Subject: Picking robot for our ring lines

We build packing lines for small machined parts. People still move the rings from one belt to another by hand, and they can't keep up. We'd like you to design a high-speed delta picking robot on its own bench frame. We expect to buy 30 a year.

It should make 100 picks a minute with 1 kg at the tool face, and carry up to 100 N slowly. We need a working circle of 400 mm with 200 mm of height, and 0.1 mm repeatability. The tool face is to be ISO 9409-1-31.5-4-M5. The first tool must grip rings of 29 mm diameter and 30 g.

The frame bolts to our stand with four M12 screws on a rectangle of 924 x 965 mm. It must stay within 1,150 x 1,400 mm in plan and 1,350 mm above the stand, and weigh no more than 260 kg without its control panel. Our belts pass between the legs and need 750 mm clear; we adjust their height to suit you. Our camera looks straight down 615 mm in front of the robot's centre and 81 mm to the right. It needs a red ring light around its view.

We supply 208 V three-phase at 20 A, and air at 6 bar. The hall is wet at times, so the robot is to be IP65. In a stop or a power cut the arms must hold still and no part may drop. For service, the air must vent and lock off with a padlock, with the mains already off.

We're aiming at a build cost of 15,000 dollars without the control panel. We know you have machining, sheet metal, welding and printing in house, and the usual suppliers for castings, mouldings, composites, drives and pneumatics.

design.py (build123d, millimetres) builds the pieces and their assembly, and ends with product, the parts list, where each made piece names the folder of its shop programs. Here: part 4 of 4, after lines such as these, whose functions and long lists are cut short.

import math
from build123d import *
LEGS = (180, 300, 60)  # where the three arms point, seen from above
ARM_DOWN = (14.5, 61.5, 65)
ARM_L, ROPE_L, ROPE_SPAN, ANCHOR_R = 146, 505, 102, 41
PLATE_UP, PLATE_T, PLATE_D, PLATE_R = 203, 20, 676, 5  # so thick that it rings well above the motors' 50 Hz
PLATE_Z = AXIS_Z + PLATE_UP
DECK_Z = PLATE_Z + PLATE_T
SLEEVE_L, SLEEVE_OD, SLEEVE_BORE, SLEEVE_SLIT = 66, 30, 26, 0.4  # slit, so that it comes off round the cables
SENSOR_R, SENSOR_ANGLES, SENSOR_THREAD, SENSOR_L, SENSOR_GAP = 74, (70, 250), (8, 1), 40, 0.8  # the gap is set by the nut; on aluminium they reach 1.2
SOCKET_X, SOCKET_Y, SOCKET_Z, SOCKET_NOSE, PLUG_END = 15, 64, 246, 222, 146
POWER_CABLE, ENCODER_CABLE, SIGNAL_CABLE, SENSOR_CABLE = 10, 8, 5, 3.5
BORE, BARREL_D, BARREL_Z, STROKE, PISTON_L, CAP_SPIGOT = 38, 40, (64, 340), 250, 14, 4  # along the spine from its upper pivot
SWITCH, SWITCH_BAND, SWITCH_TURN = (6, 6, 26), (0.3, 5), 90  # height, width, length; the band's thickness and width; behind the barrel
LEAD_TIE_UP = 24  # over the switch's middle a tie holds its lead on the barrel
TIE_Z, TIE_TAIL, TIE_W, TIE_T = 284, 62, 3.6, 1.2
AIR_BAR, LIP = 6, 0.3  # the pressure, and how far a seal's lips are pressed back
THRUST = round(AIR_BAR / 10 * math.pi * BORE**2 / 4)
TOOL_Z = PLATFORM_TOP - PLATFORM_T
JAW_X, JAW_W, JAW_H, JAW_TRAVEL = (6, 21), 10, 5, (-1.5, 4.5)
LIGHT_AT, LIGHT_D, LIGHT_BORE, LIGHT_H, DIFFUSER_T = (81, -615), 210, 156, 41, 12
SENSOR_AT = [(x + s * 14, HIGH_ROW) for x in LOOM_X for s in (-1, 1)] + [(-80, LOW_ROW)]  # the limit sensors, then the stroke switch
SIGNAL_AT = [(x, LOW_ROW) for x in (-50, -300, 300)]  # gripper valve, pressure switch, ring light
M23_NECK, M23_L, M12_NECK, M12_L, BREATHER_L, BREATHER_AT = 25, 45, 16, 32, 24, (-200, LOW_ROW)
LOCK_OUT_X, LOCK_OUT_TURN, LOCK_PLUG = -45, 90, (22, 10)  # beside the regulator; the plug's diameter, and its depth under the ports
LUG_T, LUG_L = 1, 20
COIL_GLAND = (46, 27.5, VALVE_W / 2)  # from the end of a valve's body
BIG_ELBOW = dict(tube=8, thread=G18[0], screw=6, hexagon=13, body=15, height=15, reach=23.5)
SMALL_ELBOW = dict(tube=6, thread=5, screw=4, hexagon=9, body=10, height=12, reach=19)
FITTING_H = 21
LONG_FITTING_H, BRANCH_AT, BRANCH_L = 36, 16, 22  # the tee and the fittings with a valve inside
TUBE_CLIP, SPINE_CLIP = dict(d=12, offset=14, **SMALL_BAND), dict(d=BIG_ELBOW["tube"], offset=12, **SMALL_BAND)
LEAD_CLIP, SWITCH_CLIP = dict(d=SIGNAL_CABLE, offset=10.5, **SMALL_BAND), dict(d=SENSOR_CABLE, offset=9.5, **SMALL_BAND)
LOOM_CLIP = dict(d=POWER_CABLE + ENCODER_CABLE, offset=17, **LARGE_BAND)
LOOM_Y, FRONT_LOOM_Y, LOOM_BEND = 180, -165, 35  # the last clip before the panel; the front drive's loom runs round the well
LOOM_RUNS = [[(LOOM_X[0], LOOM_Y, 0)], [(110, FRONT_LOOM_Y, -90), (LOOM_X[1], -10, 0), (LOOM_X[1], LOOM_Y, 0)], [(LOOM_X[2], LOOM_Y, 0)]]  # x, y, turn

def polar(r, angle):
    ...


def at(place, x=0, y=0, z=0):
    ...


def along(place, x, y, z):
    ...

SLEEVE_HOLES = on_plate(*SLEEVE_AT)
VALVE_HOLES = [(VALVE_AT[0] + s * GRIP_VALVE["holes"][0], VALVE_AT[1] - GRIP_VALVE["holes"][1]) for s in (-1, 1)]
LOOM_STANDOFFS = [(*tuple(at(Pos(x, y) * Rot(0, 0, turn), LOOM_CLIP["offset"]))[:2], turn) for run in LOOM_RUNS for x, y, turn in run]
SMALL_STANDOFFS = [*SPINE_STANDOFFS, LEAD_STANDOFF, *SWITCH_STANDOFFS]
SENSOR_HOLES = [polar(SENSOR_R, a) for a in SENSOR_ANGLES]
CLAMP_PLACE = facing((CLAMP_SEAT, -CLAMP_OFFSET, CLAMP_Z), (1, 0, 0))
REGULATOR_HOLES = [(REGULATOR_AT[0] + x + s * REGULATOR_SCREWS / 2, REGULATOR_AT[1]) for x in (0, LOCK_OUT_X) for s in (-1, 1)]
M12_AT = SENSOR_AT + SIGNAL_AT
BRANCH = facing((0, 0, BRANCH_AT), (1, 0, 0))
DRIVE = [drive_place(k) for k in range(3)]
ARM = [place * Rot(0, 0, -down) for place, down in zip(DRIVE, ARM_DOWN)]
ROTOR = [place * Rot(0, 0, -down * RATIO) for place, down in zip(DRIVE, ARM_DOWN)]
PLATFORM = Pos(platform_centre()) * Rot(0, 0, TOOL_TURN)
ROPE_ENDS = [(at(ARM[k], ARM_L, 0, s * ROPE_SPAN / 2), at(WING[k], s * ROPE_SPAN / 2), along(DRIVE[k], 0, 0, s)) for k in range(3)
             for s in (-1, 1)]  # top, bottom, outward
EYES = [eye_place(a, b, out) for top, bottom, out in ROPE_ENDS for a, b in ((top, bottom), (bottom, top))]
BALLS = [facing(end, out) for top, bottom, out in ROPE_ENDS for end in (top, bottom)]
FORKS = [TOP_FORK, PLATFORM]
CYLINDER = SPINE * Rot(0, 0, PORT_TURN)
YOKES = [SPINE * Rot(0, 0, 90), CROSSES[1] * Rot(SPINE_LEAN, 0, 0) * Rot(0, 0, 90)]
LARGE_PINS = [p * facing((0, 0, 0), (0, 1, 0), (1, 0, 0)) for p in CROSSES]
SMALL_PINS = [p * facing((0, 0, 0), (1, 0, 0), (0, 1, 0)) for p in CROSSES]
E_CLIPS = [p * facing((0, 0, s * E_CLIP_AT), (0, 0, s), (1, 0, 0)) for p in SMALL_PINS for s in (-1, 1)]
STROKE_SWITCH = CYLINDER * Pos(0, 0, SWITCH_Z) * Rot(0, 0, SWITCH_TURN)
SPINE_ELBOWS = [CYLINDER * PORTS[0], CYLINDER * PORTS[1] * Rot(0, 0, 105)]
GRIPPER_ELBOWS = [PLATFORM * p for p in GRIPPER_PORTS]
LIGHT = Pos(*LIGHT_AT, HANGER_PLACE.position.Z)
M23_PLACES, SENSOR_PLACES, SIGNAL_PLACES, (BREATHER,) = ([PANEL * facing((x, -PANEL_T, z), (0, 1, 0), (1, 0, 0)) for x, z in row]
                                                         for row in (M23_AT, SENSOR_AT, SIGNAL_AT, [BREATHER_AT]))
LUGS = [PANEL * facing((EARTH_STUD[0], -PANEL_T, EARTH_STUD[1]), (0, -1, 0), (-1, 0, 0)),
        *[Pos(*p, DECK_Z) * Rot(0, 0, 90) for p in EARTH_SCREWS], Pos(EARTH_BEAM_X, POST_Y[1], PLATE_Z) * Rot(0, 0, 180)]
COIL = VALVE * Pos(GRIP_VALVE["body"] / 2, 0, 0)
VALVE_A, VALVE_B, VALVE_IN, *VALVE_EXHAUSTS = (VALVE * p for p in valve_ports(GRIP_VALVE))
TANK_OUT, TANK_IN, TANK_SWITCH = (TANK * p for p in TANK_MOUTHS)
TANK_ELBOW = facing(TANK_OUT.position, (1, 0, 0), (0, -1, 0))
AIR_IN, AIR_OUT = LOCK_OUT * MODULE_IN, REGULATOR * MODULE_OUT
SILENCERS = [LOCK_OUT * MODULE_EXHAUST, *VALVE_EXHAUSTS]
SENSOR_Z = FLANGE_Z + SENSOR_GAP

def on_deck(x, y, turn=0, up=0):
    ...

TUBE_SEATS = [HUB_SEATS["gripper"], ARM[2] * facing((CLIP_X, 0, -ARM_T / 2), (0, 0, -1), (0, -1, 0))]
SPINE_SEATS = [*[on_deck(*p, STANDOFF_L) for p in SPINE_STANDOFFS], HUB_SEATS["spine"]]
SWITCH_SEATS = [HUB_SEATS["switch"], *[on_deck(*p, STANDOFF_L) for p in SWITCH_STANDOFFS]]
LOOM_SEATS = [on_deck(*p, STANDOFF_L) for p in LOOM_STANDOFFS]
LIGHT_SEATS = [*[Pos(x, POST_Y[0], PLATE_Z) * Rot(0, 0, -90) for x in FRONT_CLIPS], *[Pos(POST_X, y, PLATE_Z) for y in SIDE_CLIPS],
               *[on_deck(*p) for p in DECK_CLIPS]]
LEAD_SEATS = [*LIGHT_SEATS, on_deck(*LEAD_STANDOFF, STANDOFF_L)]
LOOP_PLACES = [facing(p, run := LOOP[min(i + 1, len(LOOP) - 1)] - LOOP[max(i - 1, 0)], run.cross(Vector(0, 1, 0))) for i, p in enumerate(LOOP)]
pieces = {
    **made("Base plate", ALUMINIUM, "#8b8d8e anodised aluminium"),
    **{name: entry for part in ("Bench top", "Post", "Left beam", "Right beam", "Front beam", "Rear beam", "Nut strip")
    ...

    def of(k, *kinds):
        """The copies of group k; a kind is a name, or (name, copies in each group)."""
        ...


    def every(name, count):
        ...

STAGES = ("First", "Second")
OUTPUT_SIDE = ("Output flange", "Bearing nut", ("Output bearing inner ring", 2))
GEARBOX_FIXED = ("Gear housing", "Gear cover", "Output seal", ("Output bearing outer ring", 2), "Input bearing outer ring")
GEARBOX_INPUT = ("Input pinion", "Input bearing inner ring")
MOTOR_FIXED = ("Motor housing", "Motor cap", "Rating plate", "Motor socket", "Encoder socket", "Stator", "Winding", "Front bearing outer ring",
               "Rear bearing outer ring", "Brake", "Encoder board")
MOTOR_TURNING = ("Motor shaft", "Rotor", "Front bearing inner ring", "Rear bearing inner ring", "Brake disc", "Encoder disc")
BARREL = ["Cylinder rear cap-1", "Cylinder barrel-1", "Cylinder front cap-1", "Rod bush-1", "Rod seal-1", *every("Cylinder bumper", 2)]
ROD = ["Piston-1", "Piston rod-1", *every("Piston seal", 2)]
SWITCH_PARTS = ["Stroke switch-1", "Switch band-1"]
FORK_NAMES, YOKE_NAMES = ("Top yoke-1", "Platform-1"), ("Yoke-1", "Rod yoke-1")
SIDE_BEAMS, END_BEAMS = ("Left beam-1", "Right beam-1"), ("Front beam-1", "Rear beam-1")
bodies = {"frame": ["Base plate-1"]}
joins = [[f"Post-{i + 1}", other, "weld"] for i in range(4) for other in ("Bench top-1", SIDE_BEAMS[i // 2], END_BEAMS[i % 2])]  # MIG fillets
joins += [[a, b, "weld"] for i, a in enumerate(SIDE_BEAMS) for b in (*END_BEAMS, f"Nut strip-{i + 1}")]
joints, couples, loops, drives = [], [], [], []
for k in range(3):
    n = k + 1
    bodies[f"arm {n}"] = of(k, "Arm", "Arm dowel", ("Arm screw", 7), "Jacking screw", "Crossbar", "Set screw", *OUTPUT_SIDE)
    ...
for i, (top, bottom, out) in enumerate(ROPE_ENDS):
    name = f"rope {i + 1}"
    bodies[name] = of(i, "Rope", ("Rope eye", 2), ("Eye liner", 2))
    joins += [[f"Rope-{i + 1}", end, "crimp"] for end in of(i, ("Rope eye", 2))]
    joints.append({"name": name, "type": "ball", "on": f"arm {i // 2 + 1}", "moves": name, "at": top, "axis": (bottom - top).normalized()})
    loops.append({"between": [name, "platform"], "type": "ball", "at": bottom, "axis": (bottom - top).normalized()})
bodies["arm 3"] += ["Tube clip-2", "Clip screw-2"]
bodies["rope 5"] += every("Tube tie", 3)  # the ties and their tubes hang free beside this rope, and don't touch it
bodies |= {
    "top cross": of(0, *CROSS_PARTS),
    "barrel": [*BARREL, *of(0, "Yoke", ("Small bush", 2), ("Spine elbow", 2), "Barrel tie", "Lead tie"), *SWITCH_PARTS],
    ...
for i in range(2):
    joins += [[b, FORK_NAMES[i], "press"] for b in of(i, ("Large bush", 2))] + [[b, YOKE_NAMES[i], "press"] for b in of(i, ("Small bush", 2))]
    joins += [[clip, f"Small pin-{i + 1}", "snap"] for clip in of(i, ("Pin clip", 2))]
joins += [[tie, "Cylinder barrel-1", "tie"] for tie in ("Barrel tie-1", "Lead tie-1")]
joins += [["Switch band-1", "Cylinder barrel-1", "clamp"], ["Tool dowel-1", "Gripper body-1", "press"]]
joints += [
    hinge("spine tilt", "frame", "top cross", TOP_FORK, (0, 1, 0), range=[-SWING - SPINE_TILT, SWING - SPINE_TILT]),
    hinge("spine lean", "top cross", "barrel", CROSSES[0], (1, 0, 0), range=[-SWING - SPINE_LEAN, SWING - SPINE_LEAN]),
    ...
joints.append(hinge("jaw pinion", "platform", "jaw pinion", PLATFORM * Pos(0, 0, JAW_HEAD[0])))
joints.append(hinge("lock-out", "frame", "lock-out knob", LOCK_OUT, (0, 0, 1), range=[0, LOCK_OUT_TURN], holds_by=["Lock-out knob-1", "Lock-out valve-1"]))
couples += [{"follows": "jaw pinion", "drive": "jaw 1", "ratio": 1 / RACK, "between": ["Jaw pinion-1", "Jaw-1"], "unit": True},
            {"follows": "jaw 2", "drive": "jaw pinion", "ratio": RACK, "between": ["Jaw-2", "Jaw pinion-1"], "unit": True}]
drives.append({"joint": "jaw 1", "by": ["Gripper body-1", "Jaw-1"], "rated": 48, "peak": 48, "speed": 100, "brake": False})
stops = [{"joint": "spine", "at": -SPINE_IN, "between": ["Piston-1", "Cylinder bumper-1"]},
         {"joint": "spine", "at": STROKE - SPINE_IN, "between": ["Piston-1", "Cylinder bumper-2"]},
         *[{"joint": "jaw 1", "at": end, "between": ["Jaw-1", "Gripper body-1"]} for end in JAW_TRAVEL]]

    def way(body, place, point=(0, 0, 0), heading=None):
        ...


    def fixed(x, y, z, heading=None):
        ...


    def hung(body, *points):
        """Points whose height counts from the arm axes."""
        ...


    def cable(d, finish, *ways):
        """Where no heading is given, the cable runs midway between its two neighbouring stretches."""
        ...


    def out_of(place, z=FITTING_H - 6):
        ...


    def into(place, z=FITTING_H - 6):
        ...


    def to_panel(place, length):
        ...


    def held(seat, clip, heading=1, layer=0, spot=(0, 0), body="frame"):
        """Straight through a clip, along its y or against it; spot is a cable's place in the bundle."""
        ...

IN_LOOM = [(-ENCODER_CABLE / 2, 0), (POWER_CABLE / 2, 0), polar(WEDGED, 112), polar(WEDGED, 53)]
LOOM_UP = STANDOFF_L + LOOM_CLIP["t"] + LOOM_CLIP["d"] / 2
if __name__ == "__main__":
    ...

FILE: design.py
    def in_loom(k, i):
        """Cable i of drive k: up its sleeve, in which the loom twists toward its first clip, and over the deck through the clips."""
        (across, up), first, turn = IN_LOOM[i], sum(map(len, LOOM_RUNS[:k])), LOOM_RUNS[k][0][2]
        twist, foot = (turn - LEGS[k]) % 360 - 180, PLATE_T + SLEEVE_L + 3
        rising = [way("frame", on_deck(*SLEEVE_HOLES[k], turn - twist * share, -foot * share), (across, -up, 0), None if share % 1 else (0, 0, 1))
                  for share in (1, 0.75, 0.5, 0.25, 0)]
        bend = on_deck(*SLEEVE_HOLES[k], turn) * Pos(0, LOOM_BEND, LOOM_UP - LOOM_BEND)
        over = [way("frame", bend * Rot(angle, 0, 0), (across, 0, LOOM_BEND + up), (0, 1, 0)) for angle in (60, 30, 0)]
        return [*rising, *over, *[point for seat in LOOM_SEATS[first:first + len(LOOM_RUNS[k])] for point in held(seat, LOOM_CLIP, spot=IN_LOOM[i])]]

    def elbow_mouth(body, place, size, heading):
        return way(body, place, (size["reach"] - 6, 0, size["height"]), (heading, 0, 0))

    BLACK, YELLOW, BLUE, EARTH = "black rubber", "#f2b71c plastic", "#2b7fc0 plastic", "#6aa637 plastic"
    cables = []
    for k, d in enumerate(DRIVE):
        leg = lambda *point, heading=None: way("frame", d, point, heading)
        for i, (size, x) in enumerate(((POWER_CABLE, SOCKET_X), (ENCODER_CABLE, -SOCKET_X))):
            cables.append(cable(size, BLACK, leg(x, SOCKET_Y, PLUG_END + 6, heading=(0, 0, -1)), leg(x, SOCKET_Y, PLUG_END - 4, heading=(0, 0, -1)),
                                *in_loom(k, i), *to_panel(M23_PLACES[2 * k + i], M23_L)))
        upper, lower = (leg(*p, SENSOR_Z + SENSOR_L + 4, heading=(0, 0, 1)) for p in SENSOR_HOLES)
        cables.append(cable(SENSOR_CABLE, YELLOW, upper, leg(32, 86, 104), leg(26, 105, 107), leg(10, 115, 85),
                            *in_loom(k, 2), *to_panel(SENSOR_PLACES[2 * k], M12_L)))
        cables.append(cable(SENSOR_CABLE, YELLOW, lower, leg(-32, -64, 104), leg(-50, -33, 126), leg(-50, 40, 122), leg(-32, 90, 96),
                            *in_loom(k, 3), *to_panel(SENSOR_PLACES[2 * k + 1], M12_L)))
    lug = lambda i, heading: way("frame", LUGS[i], (LUG_L - 6, 0, 3), (heading, 0, 0))
    clipped = lambda seats, clip, *more: [point for seat in seats for point in held(seat, clip, *more)]
    on_barrel = lambda r, z: way("barrel", STROKE_SWITCH, (r, 0, z), (0, 0, -1))
    cables += [
        cable(SIGNAL_CABLE, BLACK, *[way("frame", COIL * Pos(*COIL_GLAND), (x, 0, 0), (1, 0, 0)) for x in (-8, 2)], fixed(-73, 197, DECK_Z + 18, (0, 1, 0.4)),
              *to_panel(SIGNAL_PLACES[0], M12_L)),
        cable(SIGNAL_CABLE, BLACK, out_of(TANK_SWITCH, 46), out_of(TANK_SWITCH, 52), fixed(-345, 142, DECK_Z + 182), fixed(-314, 166, DECK_Z + 145),
              fixed(-302, 190, DECK_Z + 60), *held(LEAD_SEATS[-1], LEAD_CLIP), *to_panel(SIGNAL_PLACES[1], M12_L)),
        cable(SIGNAL_CABLE, BLACK, way("frame", LIGHT, (-LIGHT_D / 2 - 14, 0, -16), (-1, 0, 0)), fixed(-62, -625, PLATE_Z - 70), fixed(-50, -690, PLATE_Z + 4),
              fixed(10, -742, PLATE_Z + 8), *clipped(LIGHT_SEATS[:4], LEAD_CLIP), fixed(420, -360, DECK_Z + 10), *clipped(LIGHT_SEATS[4:], LEAD_CLIP),
              *to_panel(SIGNAL_PLACES[2], M12_L)),
        cable(3.8, EARTH, lug(0, 1), fixed(-352, 314, DECK_Z + 45), lug(1, -1)),
        cable(3.8, EARTH, lug(2, 1), fixed(-408, 345, DECK_Z + 10), fixed(-388, 375, PLATE_Z + 12), lug(3, -1)),
        # between the tie on the barrel and the clip on the hub, a loop takes the spine's swing
        cable(SENSOR_CABLE, BLACK, on_barrel((BARREL_D + SWITCH[0]) / 2, 4 - SWITCH[2] / 2), on_barrel((BARREL_D + SENSOR_CABLE) / 2, -LEAD_TIE_UP - TIE_W),
              *hung("barrel", (-8, 42, -28)), *hung("frame", (-18, 72, -38), (-34, 94, -18), (-42, 78, 12), (-43, 52, 24)),
              *held(SWITCH_SEATS[0], SWITCH_CLIP, -1), *hung("frame", (-62, 54, 150)), fixed(-76, 62, DECK_Z), fixed(-86, 84, DECK_Z + 27),
              *clipped(SWITCH_SEATS[1:], SWITCH_CLIP, -1), *to_panel(SENSOR_PLACES[6], M12_L)),
        cable(8, YELLOW, out_of(AIR_OUT * BRANCH, BRANCH_L - 6), fixed(-216, 205, DECK_Z + 165), fixed(-250, 155, DECK_Z + 180),
              into(TANK_IN, LONG_FITTING_H + 6), into(TANK_IN, LONG_FITTING_H - 6)),
        cable(8, YELLOW, out_of(AIR_OUT, LONG_FITTING_H - 6), fixed(-70, 284, DECK_Z + 135), fixed(8, 288, DECK_Z + 80), fixed(24, 278, DECK_Z + 24),
              into(VALVE_IN, FITTING_H + 4), into(VALVE_IN)),
        # the spine's two tubes are clipped on the deck and on the hub; below it they hang free, and their loops follow the barrel
        cable(8, YELLOW, elbow_mouth("frame", TANK_ELBOW, BIG_ELBOW, 1), *clipped(SPINE_SEATS[:2], SPINE_CLIP, -1, 1),
              fixed(-80, -25, DECK_Z + 34), fixed(-45, -25, DECK_Z - 10), *held(SPINE_SEATS[2], SPINE_CLIP), *hung("frame", (-55, -58, -14)),
              *hung("barrel", (-69, -68, -98), (-82, -73, -160), (-89, -39, -194), (-84, -4, -158)), elbow_mouth("barrel", SPINE_ELBOWS[0], BIG_ELBOW, -1)),
        cable(8, YELLOW, way("frame", BREATHER, (0, 0, 6 - BREATHER_L), (0, 0, -1)), fixed(-176, 160, DECK_Z + 30), *clipped(SPINE_SEATS[:2], SPINE_CLIP),
              fixed(-84, -2, DECK_Z + 30), fixed(-54, -4, DECK_Z - 14), *held(SPINE_SEATS[2], SPINE_CLIP, -1, 1), *hung("frame", (-78, -32, 0)),
              *hung("barrel", (-103, -62, -44), (-132, -88, -77), (-139, -110, -128), (-136, -114, -212), (-133, -82, -280)),
              elbow_mouth("barrel", SPINE_ELBOWS[1], BIG_ELBOW, -1))]
    for s, outlet, end in ((1, VALVE_A, GRIPPER_ELBOWS[0]), (-1, VALVE_B, GRIPPER_ELBOWS[1])):
        gap = s * SMALL_ELBOW["tube"] / 2
        on_arm = lambda x, y, z: way("arm 3", ARM[2], (x, y + gap, z))
        to_gripper = ((15, 40, 12), (8, 46, -7), (18, 52, -24), (29, 48, -33)) if s > 0 else ((-1, 34, -2), (-10, 60, -20), (20, 73, -38), (27, 45, -45))
        cables.append(cable(
            6, BLUE, out_of(outlet), fixed(gap - 5, 115 - gap, DECK_Z + 24), fixed(gap - 36, 72 - gap, DECK_Z - 12), *hung("frame", (gap - 22, 58, 145)),
            *held(TUBE_SEATS[0], TUBE_CLIP, spot=(gap, 0)), *hung("frame", (gap - 9, 72, 4), (gap - 3, 106, -27), (gap + 8, 134, gap - 50)),
            on_arm(36 - gap, 10, gap - 43), *held(TUBE_SEATS[1], TUBE_CLIP, -1, spot=(-gap, 0), body="arm 3"),
            on_arm(125, 19, -17), on_arm(ARM_L + 12, 16, -3),
            *[way("rope 5", p, (gap, 0, 0), (0, 0, 1)) for p in LOOP_PLACES],
            *[way("platform", PLATFORM, p) for p in to_gripper],
            elbow_mouth("platform", end, SMALL_ELBOW, -1)))

    # ------------------------------------------------------------ order of assembly
    def put(copies, place=Pos(), out=(0, 0, 1), travel=40):
        return {"put": [copies] if isinstance(copies, str) else copies, "from": along(place, *out), "travel": travel}

    def each(name, places, travel=30):
        return [put(f"{name}-{i + 1}", p, travel=travel) for i, p in enumerate(places)]

    def bushes(name, i, place):
        """Each is brought into the fork's gap and pressed outward into its ear."""
        return [{"put": [b], "path": [along(place, 0, -s, 0) * 6, along(place, 1, 0, 0) * 30]} for b, s in zip(of(i, (name, 2)), (-1, 1))]

    def universal_joint(i):
        """Into a fork that is already there: its bushes, the cross and the large pin; then the yoke, the small pin, its screw and its clips."""
        group = f"yoke {i + 1}"
        return [*bushes("Large bush", i, FORKS[i]), put(of(i, "Cross"), FORKS[i], (0, 0, 2 * i - 1)), put(of(i, "Large pin"), LARGE_PINS[i]),
                {"group": group, "steps": [{"put": [YOKE_NAMES[i]]}, *bushes("Small bush", i, YOKES[i])]}, put(f"@{group}", YOKES[i]),
                put(of(i, "Small pin"), SMALL_PINS[i]), put(of(i, "Pin screw"), LARGE_PINS[i], travel=20),
                *[put(f"Pin clip-{j + 1}", E_CLIPS[j], (-1, 0, 0), 10) for j in (2 * i, 2 * i + 1)]]

    def wing_steps(k):
        return [{"group": f"wing {k + 1}", "steps": [{"put": of(k, "Wing")}, put(of(k, ("Wing dowel", 2)), out=BELOW)]}, put(f"@wing {k + 1}")]

    def clip_steps(name, screw, seats, layers=1):
        """Clip by clip, each with its screw."""
        return [put(copy, seat, travel=20) for i, seat in enumerate(seats) for copy in of(i, (name, layers), screw)]

    BELOW = (0, 0, -1)
    order = [{"put": ["Bench top-1"]}, put(every("Post", 4))]
    for i, beam in enumerate(SIDE_BEAMS):
        order += [put(beam, travel=100), put(f"Nut strip-{i + 1}", out=(0, 1, 0), travel=750)]
    order += [*[put(beam, travel=100) for beam in END_BEAMS], put("Base plate-1"), put(every("Plate washer", 6)), put(every("Plate screw", 6), travel=50)]
    for k, d in enumerate(DRIVE):
        gearbox = of(k, *GEARBOX_FIXED, *OUTPUT_SIDE, *GEARBOX_INPUT, "Middle carrier",
                     *[(f"{s} {part}", 3) for s in STAGES for part in ("planet", "needle bearing")])
        order += [
            {"group": f"arm {k + 1}", "steps": [{"put": of(k, "Arm")}, put(of(k, "Arm dowel"), d), put(of(k, "Crossbar"), d, travel=70),
                                                put(of(k, "Set screw"), ARM[k], (1, 0, 0), 15), put(of(k, "Jacking screw"), d, BELOW)]},
            {"group": f"adapter {k + 1}", "steps": [{"put": of(k, "Motor adapter")},
                                                    *[put(ring, d, (0, 0, s), 15) for ring, s in zip(of(k, ("O-ring", 2)), (-1, 1))]]},
            {"group": f"drive {k + 1}", "steps": [
                {"put": of(k, "Bracket")}, put(of(k, ("Bracket dowel", 2))), put(gearbox, d, travel=60), put(of(k, ("Gearbox screw", 8)), d, travel=70),
                put(of(k, "Clamp screw"), ROTOR[k] * CLAMP_PLACE),
                put(f"@adapter {k + 1}", d), put(of(k, ("Adapter screw", 4)), d, travel=50),
                put(of(k, *MOTOR_FIXED, *MOTOR_TURNING), d, travel=50),
                put(of(k, ("Motor screw", 4)), d, travel=160), put(of(k, "Sealing ring"), d, (1, 0, 0)), put(of(k, "Screw plug"), d, (1, 0, 0)),
                put(of(k, ("Limit sensor", 2)), d, travel=35), put(of(k, ("Sensor nut", 2)), d, travel=25),
                put(of(k, "Motor plug", "Encoder plug"), d, BELOW, 20), put(f"@arm {k + 1}", d, BELOW), put(of(k, ("Arm screw", 7)), d, BELOW)]},
            put(f"@drive {k + 1}", out=BELOW, travel=320), put(of(k, ("Bracket screw", 3)), travel=50)]
    order += [
        put(every("Cable sleeve", 3), travel=100),
        {"group": "top joint", "steps": [{"put": ["Top yoke-1"]}, *universal_joint(0), put("Spine hub-1"), put("Yoke bolt-1")]},
        put("@top joint", travel=260), put(every("Hub screw", 3), travel=220),
        {"group": "cylinder", "steps": [{"put": BARREL + ROD}, put(SWITCH_PARTS, CYLINDER, BELOW, 110), *each("Spine elbow", SPINE_ELBOWS),
                                        put("Rod nut-1", CYLINDER, travel=50)]},
        put("@cylinder", CYLINDER, travel=170), {"put": ["Barrel tie-1", "Lead tie-1"], "in_place": "tied"},
        {"group": "gripper", "steps": [{"put": ["Gripper body-1", "Jaw pinion-1", "Jaw-1", "Jaw-2"]}, put("Tool dowel-1"), put("Tool adapter-1")]},
        {"group": "platform", "steps": [{"put": ["Platform-1"]}, put("@gripper", out=BELOW), put(every("Gripper screw", 2)), *universal_joint(1),
                                        *wing_steps(0), *wing_steps(1), *wing_steps(2), put(every("Wing screw", 6), out=BELOW)]},
        put("@platform", CYLINDER, travel=60)]
    for i, (top, bottom, out) in enumerate(ROPE_ENDS):
        ends = [of(j, "Rope eye", "Eye liner", "Eye ball") for j in (2 * i, 2 * i + 1)]
        order += [{"group": f"rope {i + 1}", "steps": [{"put": of(i, "Rope")}, *[put(end, EYES[2 * i + j], (-1, 0, 0)) for j, end in enumerate(ends)]]},
                  put(f"@rope {i + 1}", DRIVE[i // 2], (1, 0, 0), 25), put(of(i, ("Eye screw", 2)), BALLS[2 * i], travel=30)]
    order += [
        put(every("Finger", 2), out=BELOW), put(every("Finger screw", 2), out=BELOW, travel=50), *each("Gripper elbow", GRIPPER_ELBOWS),
        *clip_steps("Tube clip", "Clip screw", TUBE_SEATS), {"put": every("Tube tie", 3), "in_place": "tied"},
        {"group": "light", "steps": [{"put": ["Light housing-1", "Light board-1", "Light diffuser-1"]}, put("Light hanger-1"), put(every("Light screw", 2))]},
        put("@light", out=BELOW), put(every("Hanger screw", 2), out=BELOW, travel=60),
        put(every("Small standoff", len(SMALL_STANDOFFS)) + every("Loom standoff", len(LOOM_STANDOFFS))),
        *clip_steps("Lead clip", "Lead clip screw", LEAD_SEATS), *clip_steps("Thin clip", "Thin clip screw", SWITCH_SEATS),
        *clip_steps("Spine clip", "Spine clip screw", SPINE_SEATS, 2), *clip_steps("Loom clip", "Loom clip screw", LOOM_SEATS),
        put("Connector panel-1"), put(of(0, ("Wedge-lock washer", 4))), put(every("Panel screw", 4)),
        put(of(0, ("Motor receptacle", 3), ("Encoder receptacle", 3), ("Sensor receptacle", len(SENSOR_AT)), ("Signal receptacle", len(SIGNAL_AT)),
               "Breather"), out=(0, -1, 0)),
        put(every("Large panel nut", 6) + every("Small panel nut", len(M12_AT) + 1), out=(0, 1, 0)),
        *each("Earth lug", LUGS), *each("Lock washer", LUGS), put("Earth stud-1", LUGS[0]), put("Earth nut-1", LUGS[0], BELOW), put(every("Earth screw", 3)),
        # the air set gets its fittings on the bench, where they have room to turn
        {"group": "service unit", "steps": [{"put": ["Regulator-1", "Lock-out valve-1", "Lock-out knob-1"]}, *each("Non-return valve", [AIR_IN], 20),
                                            *each("Air tee", [AIR_OUT], 20), put("Silencer-1", SILENCERS[0], travel=20)]},
        put("@service unit", out=(0, -1, 0)), put(every("Regulator screw", len(REGULATOR_HOLES)), out=(0, 1, 0)),
        {"group": "reservoir", "steps": [{"put": ["Air tank-1"]}, put("Pressure switch-1"), put("Soft-start valve-1"), put("Tank elbow-1", TANK_ELBOW)]},
        put("@reservoir"), put(of(1, ("Wedge-lock washer", 4))), put(every("Tank screw", 4)),
        {"group": "gripper valve", "steps": [{"put": ["Gripper valve-1"]}, *each("Silencer", SILENCERS, 20)[1:], *each("Air fitting", [VALVE_IN], 20),
                                             *each("Small air fitting", (VALVE_A, VALVE_B), 20)]},
        put("@gripper valve"), put(every("Valve screw", len(VALVE_HOLES)))]

    def reach(x, y, lift, seconds, jaws):
        move = {"jaw 1": jaws}
        for k, turn in enumerate(LEGS):
            p = at(DRIVE[k].inverse() * Pos(Vector(x, y, PLATFORM.position.Z + lift) + Vector(*polar(ANCHOR_R, turn))))
            flat = math.hypot(p.X, p.Y)
            angle = math.atan2(-p.Y, p.X) - math.acos((ARM_L**2 + flat**2 + p.Z**2 - ROPE_L**2) / (2 * ARM_L * flat))
            move[f"arm {k + 1}"] = round(math.degrees(angle) - ARM_DOWN[k], 1)
        return {"move": move, "seconds": seconds}

    PICK, OPEN = tuple(PLATFORM.position)[:2], JAW_TRAVEL[1]  # the fingers meet a ring at 0
    A, B, C = (170, 60), (-40, 170), (60, -170)
    show = [reach(*PICK, 50, 0.4, OPEN), reach(*PICK, 0, 0.3, OPEN), reach(*PICK, 0, 0.2, 0), reach(*PICK, 70, 0.3, 0),
            reach(*A, 70, 0.7, 0), reach(*A, 0, 0.3, 0), reach(*A, 0, 0.2, OPEN), reach(*A, 70, 0.3, OPEN),
            reach(*B, 70, 0.5, OPEN), reach(*B, 0, 0.3, OPEN), reach(*B, 0, 0.2, 0), reach(0, 0, 105, 0.5, 0),
            reach(*C, 120, 0.5, 0), reach(*C, 0, 0.3, 0), reach(*C, 0, 0.2, OPEN), reach(-60, -90, 70, 0.4, OPEN), reach(*PICK, 0, 0.4, 0)]

    ROBOT_GRAMS, FRAME_GRAMS = 71000, 163000
    product = {
        "name": "Cable-driven delta picking robot", "yearly": 30, "pieces": pieces, "bodies": bodies, "joins": joins, "joints": joints, "stops": stops,
        "loops": loops, "couples": couples,
        "drives": drives, "tools": [{"on": "Platform-1", "at": at(PLATFORM, z=TOOL_Z), "payload_kg": 1}], "cables": cables, "order": order, "show": show,
        "carries": [{"on": ["Platform-1"], "newtons": 100}],  # the greatest payload
        "spec": {"grams": ROBOT_GRAMS + FRAME_GRAMS, "volts": 208, "watts": 3000, "ip": 65, "mates": [["Platform-1", "PCD 31.5"]],
                 "loads": [{"in": "Cylinder barrel-1", "bar": AIR_BAR}, {"in": "Air tank-1", "bar": AIR_BAR},
                           {"on": "Platform-1", "newtons": THRUST, "way": along(CYLINDER, 0, 0, 1), "at": at(PLATFORM)}],
                 "flows": [{"of": "air", "bar": AIR_BAR, "in": at(SPINE_ELBOWS[0], 7, 0, BIG_ELBOW["height"]), "out": at(CYLINDER, z=BARREL_Z[0]), "bore": 4},
                           {"of": "air", "bar": AIR_BAR, "in": at(TANK_IN, z=-2), "out": at(TANK_OUT, z=-2), "bore": 4},
                           {"of": "air", "bar": AIR_BAR, "in": at(AIR_IN, z=-3), "out": at(AIR_OUT, z=-3), "bore": 4,
                            "open": {"lock-out": 0}, "shut": {"lock-out": LOCK_OUT_TURN}},
                           {"of": "air", "bar": AIR_BAR, "in": at(AIR_OUT, z=-3), "out": at(SILENCERS[0], z=-2), "bore": 3,
                            "open": {"lock-out": LOCK_OUT_TURN}, "shut": {"lock-out": 0}}]}}
